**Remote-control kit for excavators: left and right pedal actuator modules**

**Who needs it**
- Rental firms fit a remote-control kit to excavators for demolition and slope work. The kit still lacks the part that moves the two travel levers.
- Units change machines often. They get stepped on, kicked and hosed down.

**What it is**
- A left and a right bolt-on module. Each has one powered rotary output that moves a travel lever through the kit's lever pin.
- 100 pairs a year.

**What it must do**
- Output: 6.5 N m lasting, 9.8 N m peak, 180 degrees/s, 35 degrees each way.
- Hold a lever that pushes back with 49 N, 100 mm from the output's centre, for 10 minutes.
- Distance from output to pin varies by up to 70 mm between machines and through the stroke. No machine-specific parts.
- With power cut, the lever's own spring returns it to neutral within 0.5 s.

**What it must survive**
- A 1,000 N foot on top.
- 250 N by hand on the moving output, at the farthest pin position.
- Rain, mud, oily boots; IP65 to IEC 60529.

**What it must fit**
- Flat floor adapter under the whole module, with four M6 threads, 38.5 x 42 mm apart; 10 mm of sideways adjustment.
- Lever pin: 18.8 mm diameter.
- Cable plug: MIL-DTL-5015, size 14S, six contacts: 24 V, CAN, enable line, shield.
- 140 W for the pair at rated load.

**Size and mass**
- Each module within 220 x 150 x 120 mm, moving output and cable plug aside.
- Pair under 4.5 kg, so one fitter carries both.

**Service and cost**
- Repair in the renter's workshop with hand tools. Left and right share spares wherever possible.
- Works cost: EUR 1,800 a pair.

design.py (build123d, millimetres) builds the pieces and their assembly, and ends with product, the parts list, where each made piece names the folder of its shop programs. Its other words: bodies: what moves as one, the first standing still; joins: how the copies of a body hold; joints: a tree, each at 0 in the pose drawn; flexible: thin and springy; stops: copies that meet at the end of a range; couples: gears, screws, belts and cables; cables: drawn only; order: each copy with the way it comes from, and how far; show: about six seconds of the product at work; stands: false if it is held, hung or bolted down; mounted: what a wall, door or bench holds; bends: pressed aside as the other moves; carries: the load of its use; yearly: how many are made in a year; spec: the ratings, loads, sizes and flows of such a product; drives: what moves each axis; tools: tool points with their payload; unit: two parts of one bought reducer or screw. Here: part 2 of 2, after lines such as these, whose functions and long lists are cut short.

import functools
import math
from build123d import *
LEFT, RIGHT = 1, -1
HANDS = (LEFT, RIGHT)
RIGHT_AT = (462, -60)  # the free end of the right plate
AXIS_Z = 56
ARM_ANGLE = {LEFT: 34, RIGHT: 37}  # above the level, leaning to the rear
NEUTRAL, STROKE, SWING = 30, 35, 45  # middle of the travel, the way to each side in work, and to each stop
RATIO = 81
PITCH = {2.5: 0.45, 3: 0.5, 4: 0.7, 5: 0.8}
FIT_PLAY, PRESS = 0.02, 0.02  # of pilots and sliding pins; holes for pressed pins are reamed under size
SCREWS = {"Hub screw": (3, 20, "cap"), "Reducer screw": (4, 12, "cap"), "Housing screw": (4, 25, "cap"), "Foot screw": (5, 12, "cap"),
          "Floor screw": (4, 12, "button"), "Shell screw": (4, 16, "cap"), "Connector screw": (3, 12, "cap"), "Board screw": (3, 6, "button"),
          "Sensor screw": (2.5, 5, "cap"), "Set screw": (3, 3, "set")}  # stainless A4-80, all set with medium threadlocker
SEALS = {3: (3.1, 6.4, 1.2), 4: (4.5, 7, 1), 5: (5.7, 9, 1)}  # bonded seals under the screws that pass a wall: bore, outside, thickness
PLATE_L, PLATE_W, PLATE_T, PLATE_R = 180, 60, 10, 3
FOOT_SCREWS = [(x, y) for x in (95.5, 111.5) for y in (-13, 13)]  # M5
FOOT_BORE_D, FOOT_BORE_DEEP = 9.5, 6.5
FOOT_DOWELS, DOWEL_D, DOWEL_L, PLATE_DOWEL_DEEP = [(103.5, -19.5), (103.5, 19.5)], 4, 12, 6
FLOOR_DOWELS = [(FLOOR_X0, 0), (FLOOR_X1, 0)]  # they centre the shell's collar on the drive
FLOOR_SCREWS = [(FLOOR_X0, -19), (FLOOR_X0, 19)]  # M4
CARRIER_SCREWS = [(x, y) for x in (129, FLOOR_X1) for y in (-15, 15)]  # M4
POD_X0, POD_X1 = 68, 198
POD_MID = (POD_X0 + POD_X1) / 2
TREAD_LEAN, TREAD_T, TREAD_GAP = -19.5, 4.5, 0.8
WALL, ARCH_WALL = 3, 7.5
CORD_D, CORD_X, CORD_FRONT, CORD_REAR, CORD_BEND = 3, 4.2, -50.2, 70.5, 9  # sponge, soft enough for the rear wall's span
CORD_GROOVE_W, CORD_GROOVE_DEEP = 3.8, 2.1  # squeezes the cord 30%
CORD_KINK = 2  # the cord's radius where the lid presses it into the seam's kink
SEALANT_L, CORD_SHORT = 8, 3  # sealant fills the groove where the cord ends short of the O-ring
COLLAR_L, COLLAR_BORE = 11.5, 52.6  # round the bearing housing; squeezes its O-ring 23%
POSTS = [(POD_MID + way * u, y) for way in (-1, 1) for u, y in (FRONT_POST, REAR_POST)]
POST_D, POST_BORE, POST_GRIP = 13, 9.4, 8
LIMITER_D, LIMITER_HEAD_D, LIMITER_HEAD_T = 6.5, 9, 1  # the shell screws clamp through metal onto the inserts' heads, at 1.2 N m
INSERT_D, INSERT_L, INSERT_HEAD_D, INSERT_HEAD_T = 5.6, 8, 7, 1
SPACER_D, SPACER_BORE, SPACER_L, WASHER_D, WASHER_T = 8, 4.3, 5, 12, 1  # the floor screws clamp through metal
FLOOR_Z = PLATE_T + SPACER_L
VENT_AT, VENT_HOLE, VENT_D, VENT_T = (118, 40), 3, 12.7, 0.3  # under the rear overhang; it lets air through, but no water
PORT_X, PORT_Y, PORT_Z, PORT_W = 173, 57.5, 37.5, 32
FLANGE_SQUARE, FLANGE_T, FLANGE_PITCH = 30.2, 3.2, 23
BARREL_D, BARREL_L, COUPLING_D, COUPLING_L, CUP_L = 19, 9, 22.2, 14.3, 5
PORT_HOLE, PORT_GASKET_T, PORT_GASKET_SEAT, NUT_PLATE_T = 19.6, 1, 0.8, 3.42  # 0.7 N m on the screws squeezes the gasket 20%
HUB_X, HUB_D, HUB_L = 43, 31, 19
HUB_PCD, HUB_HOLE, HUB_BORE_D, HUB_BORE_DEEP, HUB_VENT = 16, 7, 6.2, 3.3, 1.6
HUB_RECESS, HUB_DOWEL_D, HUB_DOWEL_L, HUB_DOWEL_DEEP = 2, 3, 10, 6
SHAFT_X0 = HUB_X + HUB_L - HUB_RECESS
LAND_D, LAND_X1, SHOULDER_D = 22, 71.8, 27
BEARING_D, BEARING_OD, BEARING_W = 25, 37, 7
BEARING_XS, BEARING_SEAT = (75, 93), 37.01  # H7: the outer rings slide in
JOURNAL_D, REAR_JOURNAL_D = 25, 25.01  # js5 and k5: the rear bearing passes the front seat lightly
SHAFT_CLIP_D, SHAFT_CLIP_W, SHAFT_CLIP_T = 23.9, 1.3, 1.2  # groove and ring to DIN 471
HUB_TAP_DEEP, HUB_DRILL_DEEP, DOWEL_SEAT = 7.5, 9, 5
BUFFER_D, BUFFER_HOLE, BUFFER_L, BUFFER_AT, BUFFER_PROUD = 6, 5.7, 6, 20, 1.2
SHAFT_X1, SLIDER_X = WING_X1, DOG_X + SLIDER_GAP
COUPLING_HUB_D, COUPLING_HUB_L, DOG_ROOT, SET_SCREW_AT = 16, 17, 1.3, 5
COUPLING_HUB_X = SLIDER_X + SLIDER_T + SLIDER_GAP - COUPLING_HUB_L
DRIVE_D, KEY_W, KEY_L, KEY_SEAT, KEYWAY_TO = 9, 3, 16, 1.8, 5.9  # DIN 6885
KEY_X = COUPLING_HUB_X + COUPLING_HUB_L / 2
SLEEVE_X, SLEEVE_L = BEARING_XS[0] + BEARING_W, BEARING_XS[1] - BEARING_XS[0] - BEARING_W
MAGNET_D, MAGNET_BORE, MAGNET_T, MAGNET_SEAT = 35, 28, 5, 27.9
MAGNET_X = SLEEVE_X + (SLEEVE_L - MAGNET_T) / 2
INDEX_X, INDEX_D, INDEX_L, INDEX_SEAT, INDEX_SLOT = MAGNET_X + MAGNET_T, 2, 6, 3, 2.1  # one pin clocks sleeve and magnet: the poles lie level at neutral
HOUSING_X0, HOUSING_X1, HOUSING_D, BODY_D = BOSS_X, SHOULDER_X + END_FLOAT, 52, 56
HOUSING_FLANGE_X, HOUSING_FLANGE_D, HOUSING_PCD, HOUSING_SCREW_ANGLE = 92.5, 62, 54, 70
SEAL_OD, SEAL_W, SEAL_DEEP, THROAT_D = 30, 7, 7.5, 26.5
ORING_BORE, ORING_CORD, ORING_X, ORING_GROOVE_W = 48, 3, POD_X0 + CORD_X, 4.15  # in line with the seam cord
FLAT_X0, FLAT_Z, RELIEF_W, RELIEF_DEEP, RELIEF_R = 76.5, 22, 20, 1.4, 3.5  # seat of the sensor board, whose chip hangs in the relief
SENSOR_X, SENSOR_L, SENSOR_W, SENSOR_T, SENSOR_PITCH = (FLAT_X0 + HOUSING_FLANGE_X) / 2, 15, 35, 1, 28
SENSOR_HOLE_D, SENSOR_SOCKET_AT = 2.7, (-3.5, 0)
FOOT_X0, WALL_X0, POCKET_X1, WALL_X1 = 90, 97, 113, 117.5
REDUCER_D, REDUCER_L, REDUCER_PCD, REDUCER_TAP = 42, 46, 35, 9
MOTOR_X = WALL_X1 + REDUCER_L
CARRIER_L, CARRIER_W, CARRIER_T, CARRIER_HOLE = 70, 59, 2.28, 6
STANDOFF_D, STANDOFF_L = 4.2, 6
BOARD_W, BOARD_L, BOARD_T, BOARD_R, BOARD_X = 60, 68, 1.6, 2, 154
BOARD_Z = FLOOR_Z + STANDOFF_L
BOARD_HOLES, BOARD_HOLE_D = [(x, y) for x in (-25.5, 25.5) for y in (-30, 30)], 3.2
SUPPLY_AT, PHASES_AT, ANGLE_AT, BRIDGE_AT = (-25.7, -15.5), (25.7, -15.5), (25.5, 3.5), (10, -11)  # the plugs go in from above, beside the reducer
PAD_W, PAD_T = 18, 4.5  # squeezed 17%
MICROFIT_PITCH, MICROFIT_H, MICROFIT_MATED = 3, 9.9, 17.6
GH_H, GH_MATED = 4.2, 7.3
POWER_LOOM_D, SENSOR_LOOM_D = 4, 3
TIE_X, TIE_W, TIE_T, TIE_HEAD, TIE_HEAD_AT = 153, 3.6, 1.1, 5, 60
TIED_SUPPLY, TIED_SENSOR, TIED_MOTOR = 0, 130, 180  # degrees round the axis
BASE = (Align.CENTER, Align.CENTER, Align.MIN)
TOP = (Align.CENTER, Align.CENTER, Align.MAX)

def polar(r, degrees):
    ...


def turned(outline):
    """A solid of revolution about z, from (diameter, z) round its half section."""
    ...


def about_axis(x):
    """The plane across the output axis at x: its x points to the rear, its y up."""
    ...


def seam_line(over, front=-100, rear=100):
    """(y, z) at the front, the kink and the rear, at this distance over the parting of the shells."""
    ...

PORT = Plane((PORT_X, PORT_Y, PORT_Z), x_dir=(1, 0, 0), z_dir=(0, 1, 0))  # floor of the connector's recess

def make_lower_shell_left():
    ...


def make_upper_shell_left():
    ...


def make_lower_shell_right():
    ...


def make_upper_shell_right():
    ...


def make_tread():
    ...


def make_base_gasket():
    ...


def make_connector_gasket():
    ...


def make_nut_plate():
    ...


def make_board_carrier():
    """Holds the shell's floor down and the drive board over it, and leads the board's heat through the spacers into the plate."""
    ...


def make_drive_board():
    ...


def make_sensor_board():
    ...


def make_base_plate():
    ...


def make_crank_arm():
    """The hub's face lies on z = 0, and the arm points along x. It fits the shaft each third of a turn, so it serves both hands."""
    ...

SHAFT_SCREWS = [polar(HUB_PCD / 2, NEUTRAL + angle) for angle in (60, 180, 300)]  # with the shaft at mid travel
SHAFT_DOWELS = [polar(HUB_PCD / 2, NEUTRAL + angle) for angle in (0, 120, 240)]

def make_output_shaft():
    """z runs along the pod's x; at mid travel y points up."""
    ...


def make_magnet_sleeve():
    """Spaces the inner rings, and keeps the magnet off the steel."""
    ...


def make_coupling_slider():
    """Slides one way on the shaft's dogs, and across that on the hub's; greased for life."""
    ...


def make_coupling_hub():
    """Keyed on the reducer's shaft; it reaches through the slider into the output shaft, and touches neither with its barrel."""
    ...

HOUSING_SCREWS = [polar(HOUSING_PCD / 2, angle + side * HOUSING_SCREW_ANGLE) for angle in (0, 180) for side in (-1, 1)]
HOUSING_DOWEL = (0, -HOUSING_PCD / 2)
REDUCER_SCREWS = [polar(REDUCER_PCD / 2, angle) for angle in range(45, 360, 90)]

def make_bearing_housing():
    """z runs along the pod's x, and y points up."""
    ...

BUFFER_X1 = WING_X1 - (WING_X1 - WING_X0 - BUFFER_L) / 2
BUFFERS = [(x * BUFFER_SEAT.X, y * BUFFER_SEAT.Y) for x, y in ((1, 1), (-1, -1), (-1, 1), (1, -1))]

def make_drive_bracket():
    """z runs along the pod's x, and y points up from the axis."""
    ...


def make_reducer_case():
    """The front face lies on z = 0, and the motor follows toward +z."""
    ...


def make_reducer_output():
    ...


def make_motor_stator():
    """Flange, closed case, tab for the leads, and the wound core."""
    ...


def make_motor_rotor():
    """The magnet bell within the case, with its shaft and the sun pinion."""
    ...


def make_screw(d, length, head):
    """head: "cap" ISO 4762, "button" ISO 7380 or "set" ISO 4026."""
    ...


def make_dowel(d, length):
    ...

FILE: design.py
def make_sleeve(outside, bore, z0, z1):
    return turned([(bore, z0), (outside, z0), (outside, z1), (bore, z1)])


def make_disc(d, thickness):
    return turned([(0, 0), (d, 0), (d, thickness), (0, thickness)])


def make_headed_sleeve(outside, bore, length, head_d, head_t):
    """The head's outer face lies on z = 0."""
    return turned([(bore, 0), (head_d, 0), (head_d, head_t), (outside, head_t), (outside, length), (bore, length)])


def make_ring_magnet():
    """The notch marks the north pole."""
    with BuildPart() as magnet:
        add(make_sleeve(MAGNET_D, MAGNET_BORE, 0, MAGNET_T))
        with Locations((0, 0, MAGNET_T)):
            Box(MAGNET_D, INDEX_SLOT, INDEX_SLOT, align=(Align.MIN, Align.CENTER, Align.CENTER), mode=Mode.SUBTRACT)
    return magnet.part


def make_bonded_seal(thread):
    bore, outside, thickness = SEALS[thread]
    return make_sleeve(outside, bore, 0, thickness)  # the steel ring and its nitrile lip are one solid


def make_bearing_outer():
    """Outer ring, with the balls between their sunk seals."""
    w, r, lip, face = BEARING_W, 0.3, 29.2, 33.2
    return turned([(lip, r), (face, r), (face, 0), (BEARING_OD - 2 * r, 0), (BEARING_OD, r), (BEARING_OD, w - r), (BEARING_OD - 2 * r, w), (face, w), (face, w - r), (lip, w - r)])


def make_shaft_seal():
    """The air side lies on z = 0; a dust lip, and a sprung main lip."""
    d, od = LAND_D - FIT_PLAY, SEAL_OD  # drawn as fitted; free, it is 0.2 to 0.35 larger outside and 1 smaller at the lip
    return turned([(od - 0.6, 0), (od, 0.7), (od, SEAL_W - 0.7), (od - 0.6, SEAL_W), (od - 2, SEAL_W), (od - 2, 2), (d + 3.6, 2), (d + 4.4, 6.2), (d + 2.6, 6.4),
                   (d, 5), (d + 2, 2), (d + 2, 1.3), (d, 0.7), (d, 0.3), (d + 2, 0)])


def make_o_ring():
    with BuildPart() as ring:
        Torus((ORING_BORE + ORING_CORD) / 2, ORING_CORD / 2)
    return ring.part


def make_shaft_circlip():
    inner, lug, wide, gap, back = SHAFT_CLIP_D / 2, 4.4, 4, 4.2, 3
    with BuildPart() as ring:
        with BuildSketch():
            with Locations((0, 0.2 * back)):
                Circle(inner + 0.8 * back)
            with Locations((0, -0.6 * inner)):
                Rectangle(gap + 2 * wide, inner + lug, align=(Align.CENTER, Align.MAX))
            Circle(inner + lug, mode=Mode.INTERSECT)
            Circle(inner, mode=Mode.SUBTRACT)
            Rectangle(gap, 3 * inner, align=(Align.CENTER, Align.MAX), mode=Mode.SUBTRACT)
            with Locations(polar(inner + lug / 2, 253), polar(inner + lug / 2, 287)):
                Circle(1, mode=Mode.SUBTRACT)
        extrude(amount=SHAFT_CLIP_T)
    return ring.part


def make_key():
    with BuildPart() as key:
        with BuildSketch():
            SlotOverall(KEY_L, KEY_W)
        extrude(amount=KEY_W)
        chamfer(key.edges().filter_by(Plane.XY), 0.2)
    return key.part


def make_seam_cord(hand):
    """Lies in the lower shell's groove; both its ends are bedded in sealant, beside the housing's O-ring."""
    x0, x1, end = POD_X0 + CORD_X, POD_X1 - CORD_X, COLLAR_BORE / 2 + CORD_SHORT
    front, kink, rear = seam_line(CORD_D / 2 - CORD_GROOVE_DEEP, CORD_FRONT, CORD_REAR)
    way = [(x0, -end, front[1]), (x0, *front), (x1, *front), (x1, *kink), (x1, *rear), (x0, *rear), (x0, *kink), (x0, end, front[1])]
    bends = [CORD_KINK if (y, z) == kink else CORD_BEND for x, y, z in way[1:-1]]
    with BuildPart() as cord:
        with BuildLine() as path:
            FilletPolyline(*[(x, hand * y, z) for x, y, z in way], radius=bends)
        with BuildSketch(Plane(path.line @ 0, z_dir=path.line % 0)):
            Circle(CORD_D / 2)
        sweep(path=path.line)
    return cord.part


def make_seam_sealant():
    """Fills the groove from the O-ring to over the cord's end; the axis is x, and the parting lies on z = 0. The lid is closed while it is wet."""
    with BuildPart() as plug:
        Box(CORD_GROOVE_W, COLLAR_BORE / 2 + SEALANT_L, CORD_GROOVE_DEEP, align=(Align.CENTER, Align.MIN, Align.MAX))
        Cylinder(COLLAR_BORE / 2, CORD_GROOVE_W, rotation=(0, 90, 0), mode=Mode.SUBTRACT)
        with Locations((0, COLLAR_BORE / 2 + CORD_SHORT, CORD_D / 2 - CORD_GROOVE_DEEP)):
            Cylinder(CORD_D / 2 - FIT_PLAY, SEALANT_L, rotation=(-90, 0, 0), align=BASE, mode=Mode.SUBTRACT)
    return plug.part


def make_receptacle():
    """The flange's back lies on z = 0: six pins in the threaded shell, solder cups behind."""
    pins = [(0, 0), *[polar(4.4, 90 + 72 * k) for k in range(5)]]
    with BuildPart() as socket:
        with BuildSketch():
            RectangleRounded(FLANGE_SQUARE, FLANGE_SQUARE, WALL)
            with GridLocations(FLANGE_PITCH, FLANGE_PITCH, 2, 2):
                Circle(3.2 / 2, mode=Mode.SUBTRACT)
        extrude(amount=FLANGE_T)
        mouth = FLANGE_T + COUPLING_L
        add(turned([(0, -BARREL_L), (BARREL_D, -BARREL_L), (BARREL_D, FLANGE_T + 3), (COUPLING_D, FLANGE_T + 4), (COUPLING_D, mouth - 1), (COUPLING_D - 1.6, mouth),
                    (17.4, mouth), (17.4, FLANGE_T + 1), (0, FLANGE_T + 1)]))
        with Locations((0, -8.5, FLANGE_T)):
            Box(2, 2, COUPLING_L - 1, align=BASE)  # key
        with Locations(*[(x, y, -BARREL_L - CUP_L) for x, y in pins]):
            Cylinder(0.8, CUP_L + BARREL_L + FLANGE_T + 8, align=BASE)
            Cylinder(1.3, CUP_L, align=BASE)
    return socket.part


def make_header(length, width, height, wall):
    """An upright socket on a board, its rows along y, with the catch for the plug's latch on +x."""
    with BuildPart() as header:
        Box(width, length, height, align=BASE)
        with Locations((0, 0, wall)):
            Box(width - 2 * wall, length - 2 * wall, height, align=BASE, mode=Mode.SUBTRACT)
        with Locations((width / 2, 0, height / 2)):
            Box(wall, length / 5, wall, align=(Align.MIN, Align.CENTER, Align.MIN))
    return header.part


def make_plug(length, width, height, wall, mated):
    """The latching plug for that socket."""
    with BuildPart() as plug:
        with Locations((0, 0, wall)):
            Box(width - 2 * wall - 0.1, length - 2 * wall - 0.1, height, align=BASE)
        with Locations((0, 0, height)):
            Box(width, length, mated - height, align=BASE)
        with BuildSketch(Plane.XZ.shift_origin((width / 2, 0, height / 2))):
            Polygon((wall - 0.35, 0), (wall + 0.1, -wall), (1.8 * wall, -wall), (1.8 * wall, mated - height / 2), (0, mated - height / 2),
                    (0, mated - height / 2 - wall), (wall + 0.1, mated - height / 2 - wall), (wall + 0.1, 0), align=None)
        extrude(amount=length / 10, both=True)
    return plug.part


SUPPLY_SOCKET, PHASE_SOCKET, ANGLE_SOCKET = (12.6, 7.4, MICROFIT_H, 0.9), (18.6, 7.4, MICROFIT_H, 0.9), (10.8, 4.2, GH_H, 0.6)


def tied(d, angle):
    """The middle of a loom that lies on the reducer, seen along the axis."""
    return polar((REDUCER_D + d) / 2 + 0.2, angle)


def make_cable_tie():
    with BuildPart() as tie:
        with BuildSketch() as bundle:
            Circle(REDUCER_D / 2)
            for d, angle in ((POWER_LOOM_D, TIED_SUPPLY), (SENSOR_LOOM_D, TIED_SENSOR), (POWER_LOOM_D, TIED_MOTOR)):
                (x, y), reach = tied(d, angle), d / 2 + 0.2
                slant = math.degrees(math.acos((REDUCER_D / 2 - reach) / math.hypot(x, y)))
                spans = [(polar(REDUCER_D / 2, angle + side * slant), Vector(x, y) + polar(reach, angle + side * slant)) for side in (-1, 1)]
                Polygon((0, 0), *spans[0], *spans[1][::-1], align=None)
                with Locations((x, y)):
                    Circle(reach)
        extrude(offset(bundle.sketch, TIE_T, mode=Mode.PRIVATE) - bundle.sketch, amount=TIE_W / 2, both=True)
        with PolarLocations((REDUCER_D + TIE_T) / 2, 1, TIE_HEAD_AT):
            Box(TIE_HEAD - TIE_T, TIE_HEAD, TIE_HEAD, align=(Align.MIN, Align.CENTER, Align.CENTER))
    return tie.part


def make_thermal_pad():
    with BuildPart() as pad:
        Box(PAD_W, PAD_W, PAD_T, align=TOP)
    return pad.part


# ================================================================ Places
POD = {LEFT: Location(), RIGHT: Location((*RIGHT_AT, 0), (0, 0, 180))}
ARM_TURN = {LEFT: ARM_ANGLE[LEFT], RIGHT: 180 - ARM_ANGLE[RIGHT]}  # in each pod's own frame
SHAFT_TURN = {hand: hand * (ARM_ANGLE[hand] - NEUTRAL) for hand in HANDS}
FLIP = Rot(180, 0, 0)


def on_axis(x=0.0, turn=0.0):
    return about_axis(x).location * Rot(0, 0, turn)


def on_board(x, y, z=0.0):
    """A place on the drive board, whose y runs along the pod."""
    return Location((BOARD_X, 0, BOARD_Z), (0, 0, -90)) * Pos(x, y, z)


def on_sensor(x, y, z=0.0):
    return Pos(SENSOR_X + x, y, AXIS_Z + FLAT_Z + z)


def fixed(*places):
    """These places in the left pod, then in the right."""
    return [POD[hand] * place for hand in HANDS for place in places]


def turning(x, *places):
    """The same on the output shafts, from the point x of the axis."""
    return [POD[hand] * on_axis(x, SHAFT_TURN[hand]) * place for hand in HANDS for place in places or [Location()]]


def handed(*places):
    """Places that go with the shells: the right pod has them further along x, mirrored about its middle."""
    shifted = [Pos(RIGHT_AT[0] - 2 * place.position.X, RIGHT_AT[1], 0) * place for place in places]
    return [*places, *shifted]


def at_port(z, *spots):
    return handed(*[PORT.location * Pos(x, y, z) for x, y in spots or [(0, 0)]])


PORT_SCREWS = [(x * FLANGE_PITCH / 2, y * FLANGE_PITCH / 2) for x in (-1, 1) for y in (-1, 1)]
FOOT_HEADS, POST_HEADS, PORT_HEADS = FOOT_BORE_DEEP - SEALS[5][2], AXIS_Z - POST_GRIP - LIMITER_HEAD_T - SEALS[4][2], PORT_GASKET_SEAT + FLANGE_T + SEALS[3][2]
SUPPLY_PLACE, PHASE_PLACE = on_board(*SUPPLY_AT, BOARD_T) * Rot(0, 0, 180), on_board(*PHASES_AT, BOARD_T)
ANGLE_PLACES = on_board(*ANGLE_AT, BOARD_T), on_sensor(*SENSOR_SOCKET_AT, SENSOR_T + ANGLE_SOCKET[1] / 2) * Pos(-GH_H / 2, 0, 0) * Rot(0, 90, 0) * Rot(0, 0, 180)

if __name__ == "__main__":
    plate, arm, tread, bracket, housing = make_base_plate(), make_crank_arm(), make_tread(), make_drive_bracket(), make_bearing_housing()
    shaft, sleeve, slider, hub = make_output_shaft(), make_magnet_sleeve(), make_coupling_slider(), make_coupling_hub()
    carrier, drive_board, sensor_board = make_board_carrier(), make_drive_board(), make_sensor_board()
    base_gasket, port_gasket, nut_plate, receptacle = make_base_gasket(), make_connector_gasket(), make_nut_plate(), make_receptacle()
    case, output, stator, rotor, key = make_reducer_case(), make_reducer_output(), make_motor_stator(), make_motor_rotor(), make_key()
    inner_ring, outer_ring = make_sleeve(28.8, BEARING_D, 0, BEARING_W), make_bearing_outer()
    seal, o_ring, shaft_clip, sealant, pad = make_shaft_seal(), make_o_ring(), make_shaft_circlip(), make_seam_sealant(), make_thermal_pad()
    magnet, standoff, buffer, vent = make_ring_magnet(), make_sleeve(STANDOFF_D, 3, 0, STANDOFF_L), make_disc(BUFFER_D, BUFFER_L), make_disc(VENT_D, VENT_T)
    insert = make_headed_sleeve(INSERT_D, 4, INSERT_L, INSERT_HEAD_D, INSERT_HEAD_T)
    limiter = make_headed_sleeve(LIMITER_D, SPACER_BORE, LIMITER_HEAD_T + POST_GRIP, LIMITER_HEAD_D, LIMITER_HEAD_T)
    hub_dowel, dowel, index_pin = make_dowel(HUB_DOWEL_D, HUB_DOWEL_L), make_dowel(DOWEL_D, DOWEL_L), make_dowel(INDEX_D, INDEX_L)
    spacer, washer = make_sleeve(SPACER_D, SPACER_BORE, 0, SPACER_L), make_sleeve(WASHER_D, SPACER_BORE, 0, WASHER_T)
    port_seal, post_seal, foot_seal = (make_bonded_seal(thread) for thread in SEALS)
    supply_socket, phase_socket, angle_socket = make_header(*SUPPLY_SOCKET), make_header(*PHASE_SOCKET), make_header(*ANGLE_SOCKET)
    supply_plug, phase_plug, angle_plug = make_plug(*SUPPLY_SOCKET, MICROFIT_MATED), make_plug(*PHASE_SOCKET, MICROFIT_MATED), make_plug(*ANGLE_SOCKET, GH_MATED)
    cable_tie = make_cable_tie()
    screw = {name: make_screw(*size) for name, size in SCREWS.items()}
    assembly = Compound(children=[
        *[place * plate for place in fixed(Location())],  # Base plate
        POD[LEFT] * make_lower_shell_left(),  # Lower shell left-1
        POD[RIGHT] * make_lower_shell_right(),  # Lower shell right-1
        POD[LEFT] * make_upper_shell_left(),  # Upper shell left-1
        POD[RIGHT] * make_upper_shell_right(),  # Upper shell right-1
        *[place * Pos(-POD_MID, 0, 0) * tread for place in handed(Pos(POD_MID, 0, 0))],  # Tread
        *[POD[hand] * on_axis(HUB_X, ARM_TURN[hand]) * arm for hand in HANDS],  # Crank arm
        *[place * housing for place in fixed(on_axis())],  # Bearing housing
        *[place * bracket for place in fixed(on_axis())],  # Drive bracket
        *[place * shaft for place in turning(0)],  # Output shaft
        *[place * sleeve for place in turning(SLEEVE_X)],  # Magnet sleeve
        *[place * slider for place in turning(SLIDER_X)],  # Coupling slider
        *[place * hub for place in turning(COUPLING_HUB_X)],  # Coupling hub
        *[place * carrier for place in fixed(Pos(0, 0, FLOOR_Z))],  # Board carrier
        *[place * drive_board for place in fixed(on_board(0, 0))],  # Drive board
        *[place * sensor_board for place in fixed(on_sensor(0, 0))],  # Sensor board
        *[place * base_gasket for place in fixed(Pos(0, 0, PLATE_T))],  # Base gasket
        *[place * port_gasket for place in at_port(0)],  # Connector gasket
        *[place * nut_plate for place in at_port(-WALL - NUT_PLATE_T)],  # Nut plate
        *[place * receptacle for place in at_port(PORT_GASKET_SEAT)],  # Receptacle
        *[place * case for place in fixed(on_axis(WALL_X1))],  # Reducer case
        *[place * output for place in turning(WALL_X1)],  # Reducer output
        *[place * stator for place in fixed(on_axis(MOTOR_X))],  # Motor stator
        *[place * rotor for place in fixed(on_axis(MOTOR_X))],  # Motor rotor
        *[place * key for place in turning(KEY_X, Location((DRIVE_D / 2 - KEY_SEAT, 0, 0), (0, 90, 0)))],  # Key
        *[place * inner_ring for place in turning(0, *[Pos(0, 0, x) for x in BEARING_XS])],  # Bearing inner ring
        *[place * outer_ring for place in fixed(*[on_axis(x) for x in BEARING_XS])],  # Bearing outer ring
        *[place * shaft_clip for place in turning(BEARING_XS[0] - SHAFT_CLIP_T)],  # Shaft circlip
        *[place * seal for place in fixed(on_axis(HOUSING_X0 + SEAL_DEEP - SEAL_W))],  # Shaft seal
        *[place * o_ring for place in fixed(on_axis(ORING_X))],  # Housing O-ring
        POD[LEFT] * make_seam_cord(LEFT),  # Seam cord left-1
        POD[RIGHT] * make_seam_cord(RIGHT),  # Seam cord right-1
        *[place * sealant for place in fixed(*[Location((ORING_X, 0, AXIS_Z), (0, 0, turn)) for turn in (0, 180)])],  # Seam sealant
        *[place * vent for place in handed(Pos(*VENT_AT, FLOOR_Z))],  # Vent
        *[place * magnet for place in turning(MAGNET_X)],  # Ring magnet
        *[place * index_pin for place in turning(INDEX_X, Location((JOURNAL_D / 2 - INDEX_SEAT, 0, 0), (0, 90, 0)))],  # Index pin
        *[place * buffer for place in fixed(*[on_axis(BUFFER_X1 - BUFFER_L) * Pos(x, y) for x, y in BUFFERS])],  # Stop buffer
        *[place * hub_dowel for place in turning(SHAFT_X0 + DOWEL_SEAT - HUB_DOWEL_L, *[Pos(x, y) for x, y in SHAFT_DOWELS])],  # Hub dowel
        *[place * dowel for place in fixed(*[Pos(x, y, PLATE_T - PLATE_DOWEL_DEEP) for x, y in FOOT_DOWELS + FLOOR_DOWELS], on_axis(HOUSING_FLANGE_X) * Pos(*HOUSING_DOWEL))],  # Dowel
        *[place * spacer for place in fixed(*[Pos(x, y, PLATE_T) for x, y in FLOOR_SCREWS + CARRIER_SCREWS])],  # Spacer
        *[place * washer for place in fixed(*[Pos(x, y, FLOOR_Z) for x, y in FLOOR_SCREWS])],  # Floor washer
        *[place * foot_seal for place in fixed(*[Pos(x, y, FOOT_HEADS) for x, y in FOOT_SCREWS])],  # Foot sealing washer
        *[place * post_seal for place in handed(*[Pos(x, y, POST_HEADS) for x, y in POSTS])],  # Shell sealing washer
        *[place * port_seal for place in at_port(PORT_GASKET_SEAT + FLANGE_T, *PORT_SCREWS)],  # Connector sealing washer
        *[place * insert for place in handed(*[Pos(x, y, AXIS_Z) for x, y in POSTS])],  # Insert
        *[place * limiter for place in handed(*[Pos(x, y, AXIS_Z - POST_GRIP - LIMITER_HEAD_T) for x, y in POSTS])],  # Compression limiter
        *[place * standoff for place in fixed(*[on_board(x, y, -STANDOFF_L) for x, y in BOARD_HOLES])],  # Standoff
        *[place * pad for place in fixed(on_board(*BRIDGE_AT))],  # Thermal pad
        *[place * cable_tie for place in fixed(on_axis(TIE_X))],  # Cable tie
        *[place * supply_socket for place in fixed(SUPPLY_PLACE)],  # Supply socket
        *[place * supply_plug for place in fixed(SUPPLY_PLACE)],  # Supply plug
        *[place * phase_socket for place in fixed(PHASE_PLACE)],  # Motor socket
        *[place * phase_plug for place in fixed(PHASE_PLACE)],  # Motor plug
        *[place * angle_socket for place in fixed(ANGLE_PLACES[0])],  # Sensor socket
        *[place * angle_socket for place in fixed(ANGLE_PLACES[1])],  # Side socket
        *[place * angle_plug for place in fixed(*ANGLE_PLACES)],  # Sensor plug
        *[place * screw["Hub screw"] for place in turning(HUB_X + HUB_BORE_DEEP, *[Pos(x, y) * FLIP for x, y in SHAFT_SCREWS])],  # Hub screw
        *[place * screw["Reducer screw"] for place in fixed(*[on_axis(POCKET_X1) * Pos(x, y) * FLIP for x, y in REDUCER_SCREWS])],  # Reducer screw
        *[place * screw["Housing screw"] for place in fixed(*[on_axis(WALL_X1) * Pos(x, y) for x, y in HOUSING_SCREWS])],  # Housing screw
        *[place * screw["Foot screw"] for place in fixed(*[Pos(x, y, FOOT_HEADS) * FLIP for x, y in FOOT_SCREWS])],  # Foot screw
        *[place * screw["Floor screw"] for place in fixed(*[Pos(x, y, FLOOR_Z + WASHER_T) for x, y in FLOOR_SCREWS], *[Pos(x, y, FLOOR_Z + CARRIER_T) for x, y in CARRIER_SCREWS])],  # Floor screw
        *[place * screw["Shell screw"] for place in handed(*[Pos(x, y, POST_HEADS) * FLIP for x, y in POSTS])],  # Shell screw
        *[place * screw["Connector screw"] for place in at_port(PORT_HEADS, *PORT_SCREWS)],  # Connector screw
        *[place * screw["Board screw"] for place in fixed(*[on_board(x, y, BOARD_T) for x, y in BOARD_HOLES])],  # Board screw
        *[place * screw["Sensor screw"] for place in fixed(*[on_sensor(0, side * SENSOR_PITCH / 2, SENSOR_T) for side in (-1, 1)])],  # Sensor screw
        *[place * screw["Set screw"] for place in turning(COUPLING_HUB_X + SET_SCREW_AT, Location((FIT_PLAY / 2 - DRIVE_D / 2 - SCREWS["Set screw"][1], 0, 0), (0, -90, 0)))],  # Set screw
    ])


# ================================================================ Product
SIDE = {LEFT: "left", RIGHT: "right"}
UP, DOWN = [0, 0, 1], [0, 0, -1]
GEAR_MOTOR = f"planetary gear motor 42 mm, three stages, {RATIO} to 1, flat brushless motor 24 V 60 W in a closed case, with Hall sensors and a winding thermistor"
BEARING = "BEARING 6805"
STANDARD = {"cap": "ISO4762", "button": "ISO7380", "set": "ISO4026"}
SHELL_GREY = "#515356 paint"


def copies(hand, name, count=1):
    """The copies of a piece that one pod has."""
    return [f"{name}-{(hand == RIGHT) * count + k + 1}" for k in range(count)]


def one(hand, name):
    return f"{name} {SIDE[hand]}-1" if name in ("Lower shell", "Upper shell", "Seam cord") else copies(hand, name)[0]


def point(hand, x, y, z):
    return [round(v, 3) for v in (POD[hand] * Pos(x, y, z)).position]


def female(d, start, end):
    return {"male": False, "d": d, "pitch": PITCH[d], "from": list(start), "to": list(end)}


def hardened_pin(d, length, grams):
    return {"bought": f"hardened dowel pin {d} m6 x {length}, steel, ISO 8734", "material": "hardened steel", "finish": "bright steel", "grams": grams}


def bonded_seal(thread, grams):
    return {"bought": "bonded seal M{}, {} x {} x {}, nitrile".format(thread, *SEALS[thread]), "material": "stainless steel", "finish": "stainless steel", "grams": grams}

def joins(hand):
    the = functools.partial(one, hand)
    sockets, plugs, dowels = (the("Sensor socket"), the("Side socket")), copies(hand, "Sensor plug", 2), copies(hand, "Dowel", 5)
    return [
        [the("Tread"), the("Upper shell"), "glue"], [the("Ring magnet"), the("Magnet sleeve"), "glue"],  # each lies in a recess or against a shoulder
        [the("Magnet sleeve"), the("Output shaft"), "glue"],  # retaining compound takes up the index pin's play
        [the("Shaft seal"), the("Bearing housing"), "press"], [the("Index pin"), the("Output shaft"), "press"],
        *[[buffer, the("Drive bracket"), "press"] for buffer in copies(hand, "Stop buffer", 4)],
        *[[dowel, the("Output shaft"), "press"] for dowel in copies(hand, "Hub dowel", 3)],
        *[[ring, the("Output shaft"), "press"] for ring in copies(hand, "Bearing inner ring", 2)],
        *[[dowel, the("Base plate"), "press"] for dowel in dowels[:4]], [dowels[4], the("Bearing housing"), "press"],
        *[[nut, the("Upper shell"), "press"] for nut in copies(hand, "Insert", 4)],  # they are knurled, and melted in with a hot tip
        *[[limiter, the("Lower shell"), "glue"] for limiter in copies(hand, "Compression limiter", 4)],  # epoxy seals them in
        *[[plug, the(name), "glue"] for plug in copies(hand, "Seam sealant", 2) for name in ("Lower shell", "Seam cord")], [the("Vent"), the("Lower shell"), "glue"],
        *[[post, the("Board carrier"), "press"] for post in copies(hand, "Standoff", 4)],  # they clinch: the sheet flows into a groove under their heads
        [the("Thermal pad"), the("Board carrier"), "glue"], [the("Cable tie"), the("Reducer case"), "tie"], [the("Shaft circlip"), the("Output shaft"), "snap"],
        *[[socket, the("Drive board"), "solder"] for socket in (the("Supply socket"), the("Motor socket"), sockets[0])], [sockets[1], the("Sensor board"), "solder"],
        [the("Supply plug"), the("Supply socket"), "snap"], [the("Motor plug"), the("Motor socket"), "snap"], *[[*pair, "snap"] for pair in zip(plugs, sockets)],
    ]


def order(hand):
    the, many, side = functools.partial(one, hand), functools.partial(copies, hand), SIDE[hand]
    front, back, rear = [-hand, 0, 0], [hand, 0, 0], [0, 1, 0]
    cosine, sine = polar(1, SHAFT_TURN[hand])
    across = [0, hand * cosine, sine]
    rings = list(zip(many("Bearing inner ring", 2), many("Bearing outer ring", 2)))
    plugs, dowels = many("Sensor plug", 2), many("Dowel", 5)

    def put(what, way=None, travel=30):
        names = [f"{what} {side}" if what[0] == "@" else the(what)] if isinstance(what, str) else list(what)
        return {"put": names, "from": way, "travel": travel} if way else {"put": names}

    def group(name, *steps):
        return {"group": f"{name} {side}", "steps": list(steps)}

    def sealed(place, way, travel=30):
        """Four screws, each with its sealing washer already on it."""
        pairs = enumerate(zip(many(f"{place} screw", 4), many(f"{place} sealing washer", 4)), 1)
        return [step for k, (bolt, ring) in pairs for step in (group(f"{place} screw {k}", put([bolt]), put([ring], [-v for v in way])), put(f"@{place} screw {k}", way, travel))]

    return [
        # Each bearing is pressed onto the shaft by its inner ring; the spindle then slides into the housing by hand
        group("spindle", put("Output shaft"), put(many("Hub dowel", 3), front), put(rings[1], front, 50), put("Index pin", across),
              group("magnet unit", put("Magnet sleeve"), put("Ring magnet", front)), put("@magnet unit", front, 45), put(rings[0], front), put("Shaft circlip", front)),
        group("sensor card", put("Sensor board"), put("Side socket", UP), put(plugs[1:], back)),
        group("output unit", put("Bearing housing"), put(dowels[4:], back), put("@spindle", back, 55), put("Shaft seal", front), put("Housing O-ring", front),
              put("@sensor card", UP), put(many("Sensor screw", 2), UP)),
        # The motor comes mounted on the reducer, with its loom; the plugs are crimped onto the looms beforehand
        group("gear motor", put([the(name) for name in ("Reducer case", "Reducer output", "Motor stator", "Motor rotor")]), put("Key", across), put("Coupling hub", front),
              put("Set screw", [-v for v in across])),
        group("drive", put("Drive bracket"), put("@gear motor", back), put(many("Reducer screw", 4), front, 40), put(many("Stop buffer", 4), front), put("Coupling slider", front),
              put("@output unit", front, 40), put(many("Housing screw", 4), back, 85)),
        group("drive card", put("Drive board"), put([the("Supply socket"), the("Motor socket"), the("Sensor socket")], UP)),
        group("carrier", put("Board carrier"), put(many("Standoff", 4), DOWN), put("Thermal pad", UP)),
        group("tub", put("Lower shell"), put(many("Compression limiter", 4), DOWN, 60), put("Vent", UP, 60), put("Nut plate", UP, 60), put("Connector gasket", rear),
              put("Receptacle", rear, 40), *sealed("Connector", rear)),
        group("lid", put("Upper shell"), put(many("Insert", 4), DOWN), put("Tread", [0, *polar(1, 90 - TREAD_LEAN)])),
        put("Base plate", UP), put(dowels[:4], UP), put("Base gasket", UP), put("@tub", UP), put(many("Spacer", 6), UP, 80), put(many("Floor washer", 2), UP, 80),
        put("@carrier", UP, 70), put(many("Floor screw", 6), UP, 80), put("@drive card", UP, 70), put(many("Board screw", 4), UP, 70), put("@drive", UP, 90), *sealed("Foot", DOWN),
        put([the("Supply plug"), the("Motor plug"), plugs[0]], UP, 60), {"put": [the("Cable tie")], "in_place": "tied"},
        put("Seam cord", UP, 50), {"put": many("Seam sealant", 2), "in_place": "poured"}, put("@lid", UP, 60), *sealed("Shell", DOWN, 70),
        put("Crank arm", front), put(many("Hub screw", 3), front),
    ]


def looms(hand):
    """Each way is (place, heading) in the pod's own frame."""
    def on_reducer(d, angle, way):
        y, z = tied(d, angle)
        return (TIE_X, y, AXIS_Z + z), (way, 0, 0)

    def into_plug(at, mated):
        return tuple(on_board(*at, BOARD_T + mated).position), (0, 0, -1)

    def bend_down(side):
        return (143, side * 24, 52), (-1, side * 0.2, -1)

    cups = (PORT_X, hand * (PORT_Y + PORT_GASKET_SEAT - BARREL_L - CUP_L), PORT_Z), (0, -hand, 0)
    slack = {LEFT: [((170, 32, 43), (-0.5, -0.7, 0.7)), ((164, 26, 52), (-1, -0.6, 0.9))],
             RIGHT: [((172, -32, 43), (0, 1, 1)), ((173, -25, 59), (0, 0.4, 1)), ((174, -6, 80), (0, 1, 0.3)), ((174, 20, 71), (-0.6, 0.9, -1))]}[hand]
    supply = [cups, *slack, on_reducer(POWER_LOOM_D, TIED_SUPPLY, -1), bend_down(1), into_plug(SUPPLY_AT, MICROFIT_MATED)]
    motor = [((MOTOR_X, tied(POWER_LOOM_D, TIED_MOTOR)[0], AXIS_Z), (-1, 0, 0)), on_reducer(POWER_LOOM_D, TIED_MOTOR, -1), bend_down(-1), into_plug(PHASES_AT, MICROFIT_MATED)]
    level = ANGLE_PLACES[1].position.Z
    angle = [((ANGLE_PLACES[1].position.X + GH_MATED, 0, level), (1, 0, 0)), ((WALL_X1 + 2, 0, level), (1, 0, 0)), ((136, -8, 79), (1, -0.4, -0.2)),
             on_reducer(SENSOR_LOOM_D, TIED_SENSOR, 1), ((167, -25, 70), (0.4, -1, -0.5)), ((163, -38, 54), (-0.3, 0, -1)), into_plug(ANGLE_AT, GH_MATED)]
    return [{"d": d, "cores": cores, "finish": finish, "through": [["frame", point(hand, *at), [hand * u, hand * v, w]] for at, (u, v, w) in way]}
            for d, cores, finish, way in ((POWER_LOOM_D, 6, "black rubber", supply), (POWER_LOOM_D, 10, "red rubber", motor), (SENSOR_LOOM_D, 6, "grey rubber", angle))]


def crank(hand):
    return f"{SIDE[hand]} crank"


def rotor_of(hand):
    return f"{SIDE[hand]} rotor"


def travel(hand):
    return [NEUTRAL - SWING - ARM_ANGLE[hand], NEUTRAL + SWING - ARM_ANGLE[hand]]


def pin_at(hand, reach=100):
    """Where the lever's pin rides in the slot."""
    y, z = polar(reach, ARM_TURN[hand])
    return point(hand, HUB_X + HUB_L / 2, y, AXIS_Z + z)


TURNING = [("Crank arm", 1), ("Output shaft", 1), ("Magnet sleeve", 1), ("Ring magnet", 1), ("Index pin", 1), ("Hub dowel", 3), ("Hub screw", 3),
           ("Bearing inner ring", 2), ("Shaft circlip", 1), ("Coupling slider", 1), ("Coupling hub", 1), ("Set screw", 1), ("Key", 1), ("Reducer output", 1)]

product = {
    "name": "Pedal actuator modules, left and right, of an excavator remote-control kit",
    "yearly": 100,
    "pieces": {
        "Base plate": {"folder": "base_plate", "material": "aluminium 6061-T6", "finish": "#1e1c1c anodised aluminium"},
        "Lower shell left": {"folder": "lower_shell_left", "material": "PA12", "finish": SHELL_GREY},
        "Lower shell right": {"folder": "lower_shell_right", "material": "PA12", "finish": SHELL_GREY},
        "Upper shell left": {"folder": "upper_shell_left", "material": "PA12", "finish": SHELL_GREY},
        "Upper shell right": {"folder": "upper_shell_right", "material": "PA12", "finish": SHELL_GREY},
        "Tread": {"folder": "tread", "material": "rubber NBR", "finish": "#5a5c60 rubber"},
        "Crank arm": {"folder": "crank_arm", "material": "aluminium 7075-T6", "finish": "#3a3b3e anodised aluminium"},
        "Bearing housing": {"folder": "bearing_housing", "material": "aluminium 6061-T6", "finish": "#e5853c paint"},
        "Drive bracket": {"folder": "drive_bracket", "material": "aluminium 6061-T6", "finish": "aluminium"},
        "Output shaft": {"folder": "output_shaft", "material": "stainless steel 420", "finish": "stainless steel"},  # the bar is bought tempered, yield 600 MPa
        "Magnet sleeve": {"folder": "magnet_sleeve", "material": "aluminium 6061-T6", "finish": "aluminium"},  # not steel, which would shunt the magnet
        "Coupling slider": {"folder": "coupling_slider", "material": "phosphor bronze", "finish": "bronze"},
        "Coupling hub": {"folder": "coupling_hub", "material": "stainless steel 420", "finish": "stainless steel"},  # from tempered bar, like the shaft
        "Board carrier": {"folder": "board_carrier", "material": "aluminium 5052-H32", "finish": "aluminium"},
        "Nut plate": {"folder": "nut_plate", "material": "stainless steel 304", "finish": "stainless steel"},
        "Base gasket": {"folder": "base_gasket", "material": "foam", "finish": "black rubber"},  # closed-cell chloroprene sponge
        "Connector gasket": {"folder": "connector_gasket", "material": "rubber NBR", "finish": "black rubber"},
        "Drive board": {"folder": "drive_board", "material": "FR4", "finish": "green plastic"},
        "Sensor board": {"folder": "sensor_board", "material": "FR4", "finish": "green plastic"},
        "Reducer case": {"bought": GEAR_MOTOR, "material": "steel", "finish": "steel", "grams": 250,
                         "threads": [female(4, (x, y, 0), (x, y, REDUCER_TAP)) for x, y in REDUCER_SCREWS]},
        "Reducer output": {"bought": GEAR_MOTOR, "material": "steel", "finish": "steel", "grams": 180},
        "Motor stator": {"bought": GEAR_MOTOR, "material": "steel and copper", "finish": "black steel", "grams": 105},
        "Motor rotor": {"bought": GEAR_MOTOR, "material": "steel", "finish": "zinc steel", "grams": 37},
        "Key": {"bought": "parallel key DIN6885 A 3 x 3 x 16, steel C45", "material": "steel C45", "finish": "bright steel", "grams": 1.1},
        "Bearing inner ring": {"bought": BEARING},
        "Bearing outer ring": {"bought": BEARING},
        "Shaft circlip": {"bought": "shaft circlip DIN 471 25 x 1.2, groove 23.9 x 1.3", "material": "spring steel", "finish": "blackened spring steel", "grams": 1.9, "flexible": True},
        "Shaft seal": {"bought": "rotary shaft seal 22 x 30 x 7, type AS, nbr", "material": "rubber", "finish": "black rubber", "grams": 4},
        "Housing O-ring": {"bought": f"ORING {ORING_BORE}x{ORING_CORD}"},
        "Seam cord left": {"bought": f"closed-cell chloroprene sponge cord {CORD_D} mm, soft, cut to length", "material": "foam", "finish": "black rubber", "grams": 1.4},
        "Seam cord right": {"bought": f"closed-cell chloroprene sponge cord {CORD_D} mm, soft, cut to length", "material": "foam", "finish": "black rubber", "grams": 1.4},
        "Seam sealant": {"bought": "one-part polyurethane sealant", "material": "rubber", "finish": "black rubber", "grams": 0.05},
        "Vent": {"bought": f"self-adhesive membrane vent {VENT_D}, IP67", "material": "PET", "finish": "white plastic", "grams": 0.05},
        "Ring magnet": {"bought": f"ring magnet {MAGNET_D} x {MAGNET_BORE} x {MAGNET_T}, magnetised across, with pole notch, neodymium", "material": "neodymium", "finish": "nickel", "grams": 13},
        "Stop buffer": {"bought": f"polyurethane round cord {BUFFER_D} mm, 95 Shore A, cut to length", "material": "rubber", "finish": "#c8a040 rubber", "grams": 0.2},
        "Index pin": hardened_pin(INDEX_D, INDEX_L, 0.15),
        "Hub dowel": hardened_pin(HUB_DOWEL_D, HUB_DOWEL_L, 0.55),
        "Dowel": hardened_pin(DOWEL_D, DOWEL_L, 1.2),
        "Spacer": {"bought": f"aluminium round spacer M4 x {SPACER_L}, plain, outside {SPACER_D}", "material": "aluminium", "finish": "aluminium", "grams": 0.48},
        "Floor washer": {"bought": f"large or penny washer ISO7093 M4, {WASHER_D} x {WASHER_T}, zinc steel", "material": "steel", "finish": "zinc steel", "grams": 0.8},
        "Connector sealing washer": bonded_seal(3, 0.2),
        "Shell sealing washer": bonded_seal(4, 0.15),
        "Foot sealing washer": bonded_seal(5, 0.25),
        "Insert": {"bought": f"headed heat-set insert M4 x {INSERT_L}, brass", "material": "brass", "finish": "brass", "grams": 0.9, "threads": [female(4, (0, 0, 0), (0, 0, INSERT_L))]},
        "Compression limiter": {"bought": f"headed compression limiter for M4, {LIMITER_D} x {POST_GRIP}, brass", "material": "brass", "finish": "brass", "grams": 1.7},
        "Standoff": {"bought": f"STANDOFF M3x{STANDOFF_L}"},
        "Thermal pad": {"bought": f"thermal gap pad {PAD_W} x {PAD_W} x {PAD_T}, self-adhesive, 3 W/mK", "material": "silicone", "finish": "light blue rubber", "grams": 4},
        "Cable tie": {"bought": "cable tie 3.6 x 200, cut to length", "material": "PA6", "finish": "white plastic", "grams": 0.7, "flexible": True},
        "Receptacle": {"bought": "circular connector MS3102E14S-6P, sealed flange receptacle, 6 pins, 13 A", "material": "aluminium", "finish": "#59602f paint", "grams": 22},
        "Supply socket": {"bought": "Micro-Fit 3.0 board connector, upright, 6 pins, 8.5 A", "material": "LCP", "finish": "black plastic", "grams": 1.3},
        "Supply plug": {"bought": "Micro-Fit 3.0 latching plug, 6 contacts, 8.5 A", "material": "PA6", "finish": "black plastic", "grams": 1.8},
        "Motor socket": {"bought": "Micro-Fit 3.0 board connector, upright, 10 pins, 8.5 A", "material": "LCP", "finish": "black plastic", "grams": 1.9},
        "Motor plug": {"bought": "Micro-Fit 3.0 latching plug, 10 contacts, 8.5 A", "material": "PA6", "finish": "black plastic", "grams": 2.8},
        "Sensor socket": {"bought": "JST GH board connector, upright, 6 pins, 1 A", "material": "PA6", "finish": "white plastic", "grams": 0.3},
        "Side socket": {"bought": "JST GH board connector, side entry, 6 pins, 1 A", "material": "PA6", "finish": "white plastic", "grams": 0.3},
        "Sensor plug": {"bought": "JST GH latching plug, 6 contacts, 1 A", "material": "PA6", "finish": "white plastic", "grams": 0.2},
        **{name: {"bought": f"{STANDARD[head]} M{d}x{length}", "finish": "stainless steel"} for name, (d, length, head) in SCREWS.items()},
    },
    "bodies": {"frame": ["Base plate-1"],
               **{crank(hand): [copy for name, count in TURNING for copy in copies(hand, name, count)] for hand in HANDS},
               **{rotor_of(hand): copies(hand, "Motor rotor") for hand in HANDS}},
    "joins": [join for hand in HANDS for join in joins(hand)],
    "joints": [*[{"name": crank(hand), "type": "hinge", "on": "frame", "moves": crank(hand), "at": point(hand, INDEX_X, 0, AXIS_Z), "axis": [1, 0, 0], "range": travel(hand)} for hand in HANDS],
               *[{"name": rotor_of(hand), "type": "hinge", "on": "frame", "moves": rotor_of(hand), "at": point(hand, MOTOR_X, 0, AXIS_Z), "axis": [1, 0, 0]} for hand in HANDS]],
    "stops": [{"joint": crank(hand), "at": end, "between": [one(hand, "Output shaft"), one(hand, "Drive bracket")]} for hand in HANDS for end in travel(hand)],
    "bends": [[buffer, one(hand, "Output shaft")] for hand in HANDS for buffer in copies(hand, "Stop buffer", 4)],
    "couples": [{"follows": rotor_of(hand), "drive": crank(hand), "ratio": RATIO, "between": [one(hand, "Motor rotor"), one(hand, "Reducer output")], "unit": True} for hand in HANDS],
    # Holding the lever at full stroke takes 5.8 N m: 2.6 A and 6.5 W in the winding, which reach the plate through reducer and bracket; its thermistor lowers the limit from 110 C.
    # There is no brake: without power the lever's spring turns the drive back. That takes 0.8 to 1.2 N m (5 to 8 mN m of drag, times 81 at 61%, and the seal),
    # so the lever's own centring preload must be 20 N or more at a pin 100 out; this is tried on fitting. The board's damper then brings it home in 0.3 s, 1 degree past neutral.
    "drives": [{"joint": crank(hand), "by": [one(hand, "Motor stator"), one(hand, "Motor rotor")], "rated": 6.5, "peak": 9.8, "speed": 180, "brake": False} for hand in HANDS],
    "tools": [{"on": one(hand, "Crank arm"), "at": pin_at(hand), "payload_kg": 5} for hand in HANDS],
    # Electrics of each pod. Receptacle: A +24 V, B return, C CAN high, D CAN low, E enable, F shield, which a plated screw hole and the carrier tie to the plate.
    #   24 V, 5 A: from the kit's controller by the supply loom (black, 0.75 mm2 for power) to J1, fuse F1, surge diode D1 (58 V) and the 100 V switches Q1 and Q2.
    #     They block a reversed supply, and Q8 opens them at once above 34 V, so that a load dump never reaches the bridge (40 V) or the capacitors (50 V).
    #   5 V, 0.6 A: step-down converter U4, for the Hall sensors, CAN transceiver U3 and U5.   3.3 V, 0.6 A: regulator U5, for controller U2, watchdog U6 and the angle sensor.
    #   Motor, 2.9 A rated and 4.4 A peak: three-phase bridge U1 (8 A), J2 and the motor loom (red), which also brings the Hall signals and the winding's temperature to U2.
    #   Angle sensor: SPI from U2 by J3 and the sensor loom (grey). It reads the radial (120 mT) and the tangential field (25 mT), both of which turn with the shaft.
    #   CAN: U3 stands 58 V on the bus. The two pods are the bus's two ends, and each terminates it.
    #   Stop: the button is in the kit's controller. It cuts the 24 V and the enable line, which no pin of U2 touches:
    #     without it Q1 and Q2 open, U1 sleeps, and Q5 puts 11 ohms across the bridge, which damps the lever's return with about 1.3 N m s/rad.
    #   If U2 stops pulsing the watchdog for 10 ms, the bridge floats; the kit's controller misses its messages, and drops the enable line.
    # The looms bend at three diameters or more. The supply loom is soldered into the receptacle's cups, under glue-lined heat-shrink sleeves. Both boards are lacquered.
    "cables": [loom for hand in HANDS for loom in looms(hand)],
    # With the lid off, the sensor board comes out by its own screws, and the drive by four from below, which frees the drive board; the shaft seal needs only the arm off.
    "order": [step for hand in HANDS for step in order(hand)],
    "show": [{"move": {crank(hand): NEUTRAL + way * STROKE - ARM_ANGLE[hand] for hand, way in zip(HANDS, ways)}, "seconds": seconds}
             for ways, seconds in (((1, 1), 1), ((-1, -1), 1.4), ((1, -1), 1.2), ((-1, 1), 1.4), ((0, 0), 1))],
    "carries": [{"on": [one(hand, "Tread")], "newtons": 1000} for hand in HANDS],
    "stands": False,
    "mounted": ["Base plate-1", "Base plate-2"],
    "spec": {"grams": 4000,
             "volts": 24, "watts": 140,  # both motors at their rated current
             "loads": [{"joint": crank(hand), "newton_metres": 9.8} for hand in HANDS]},
}
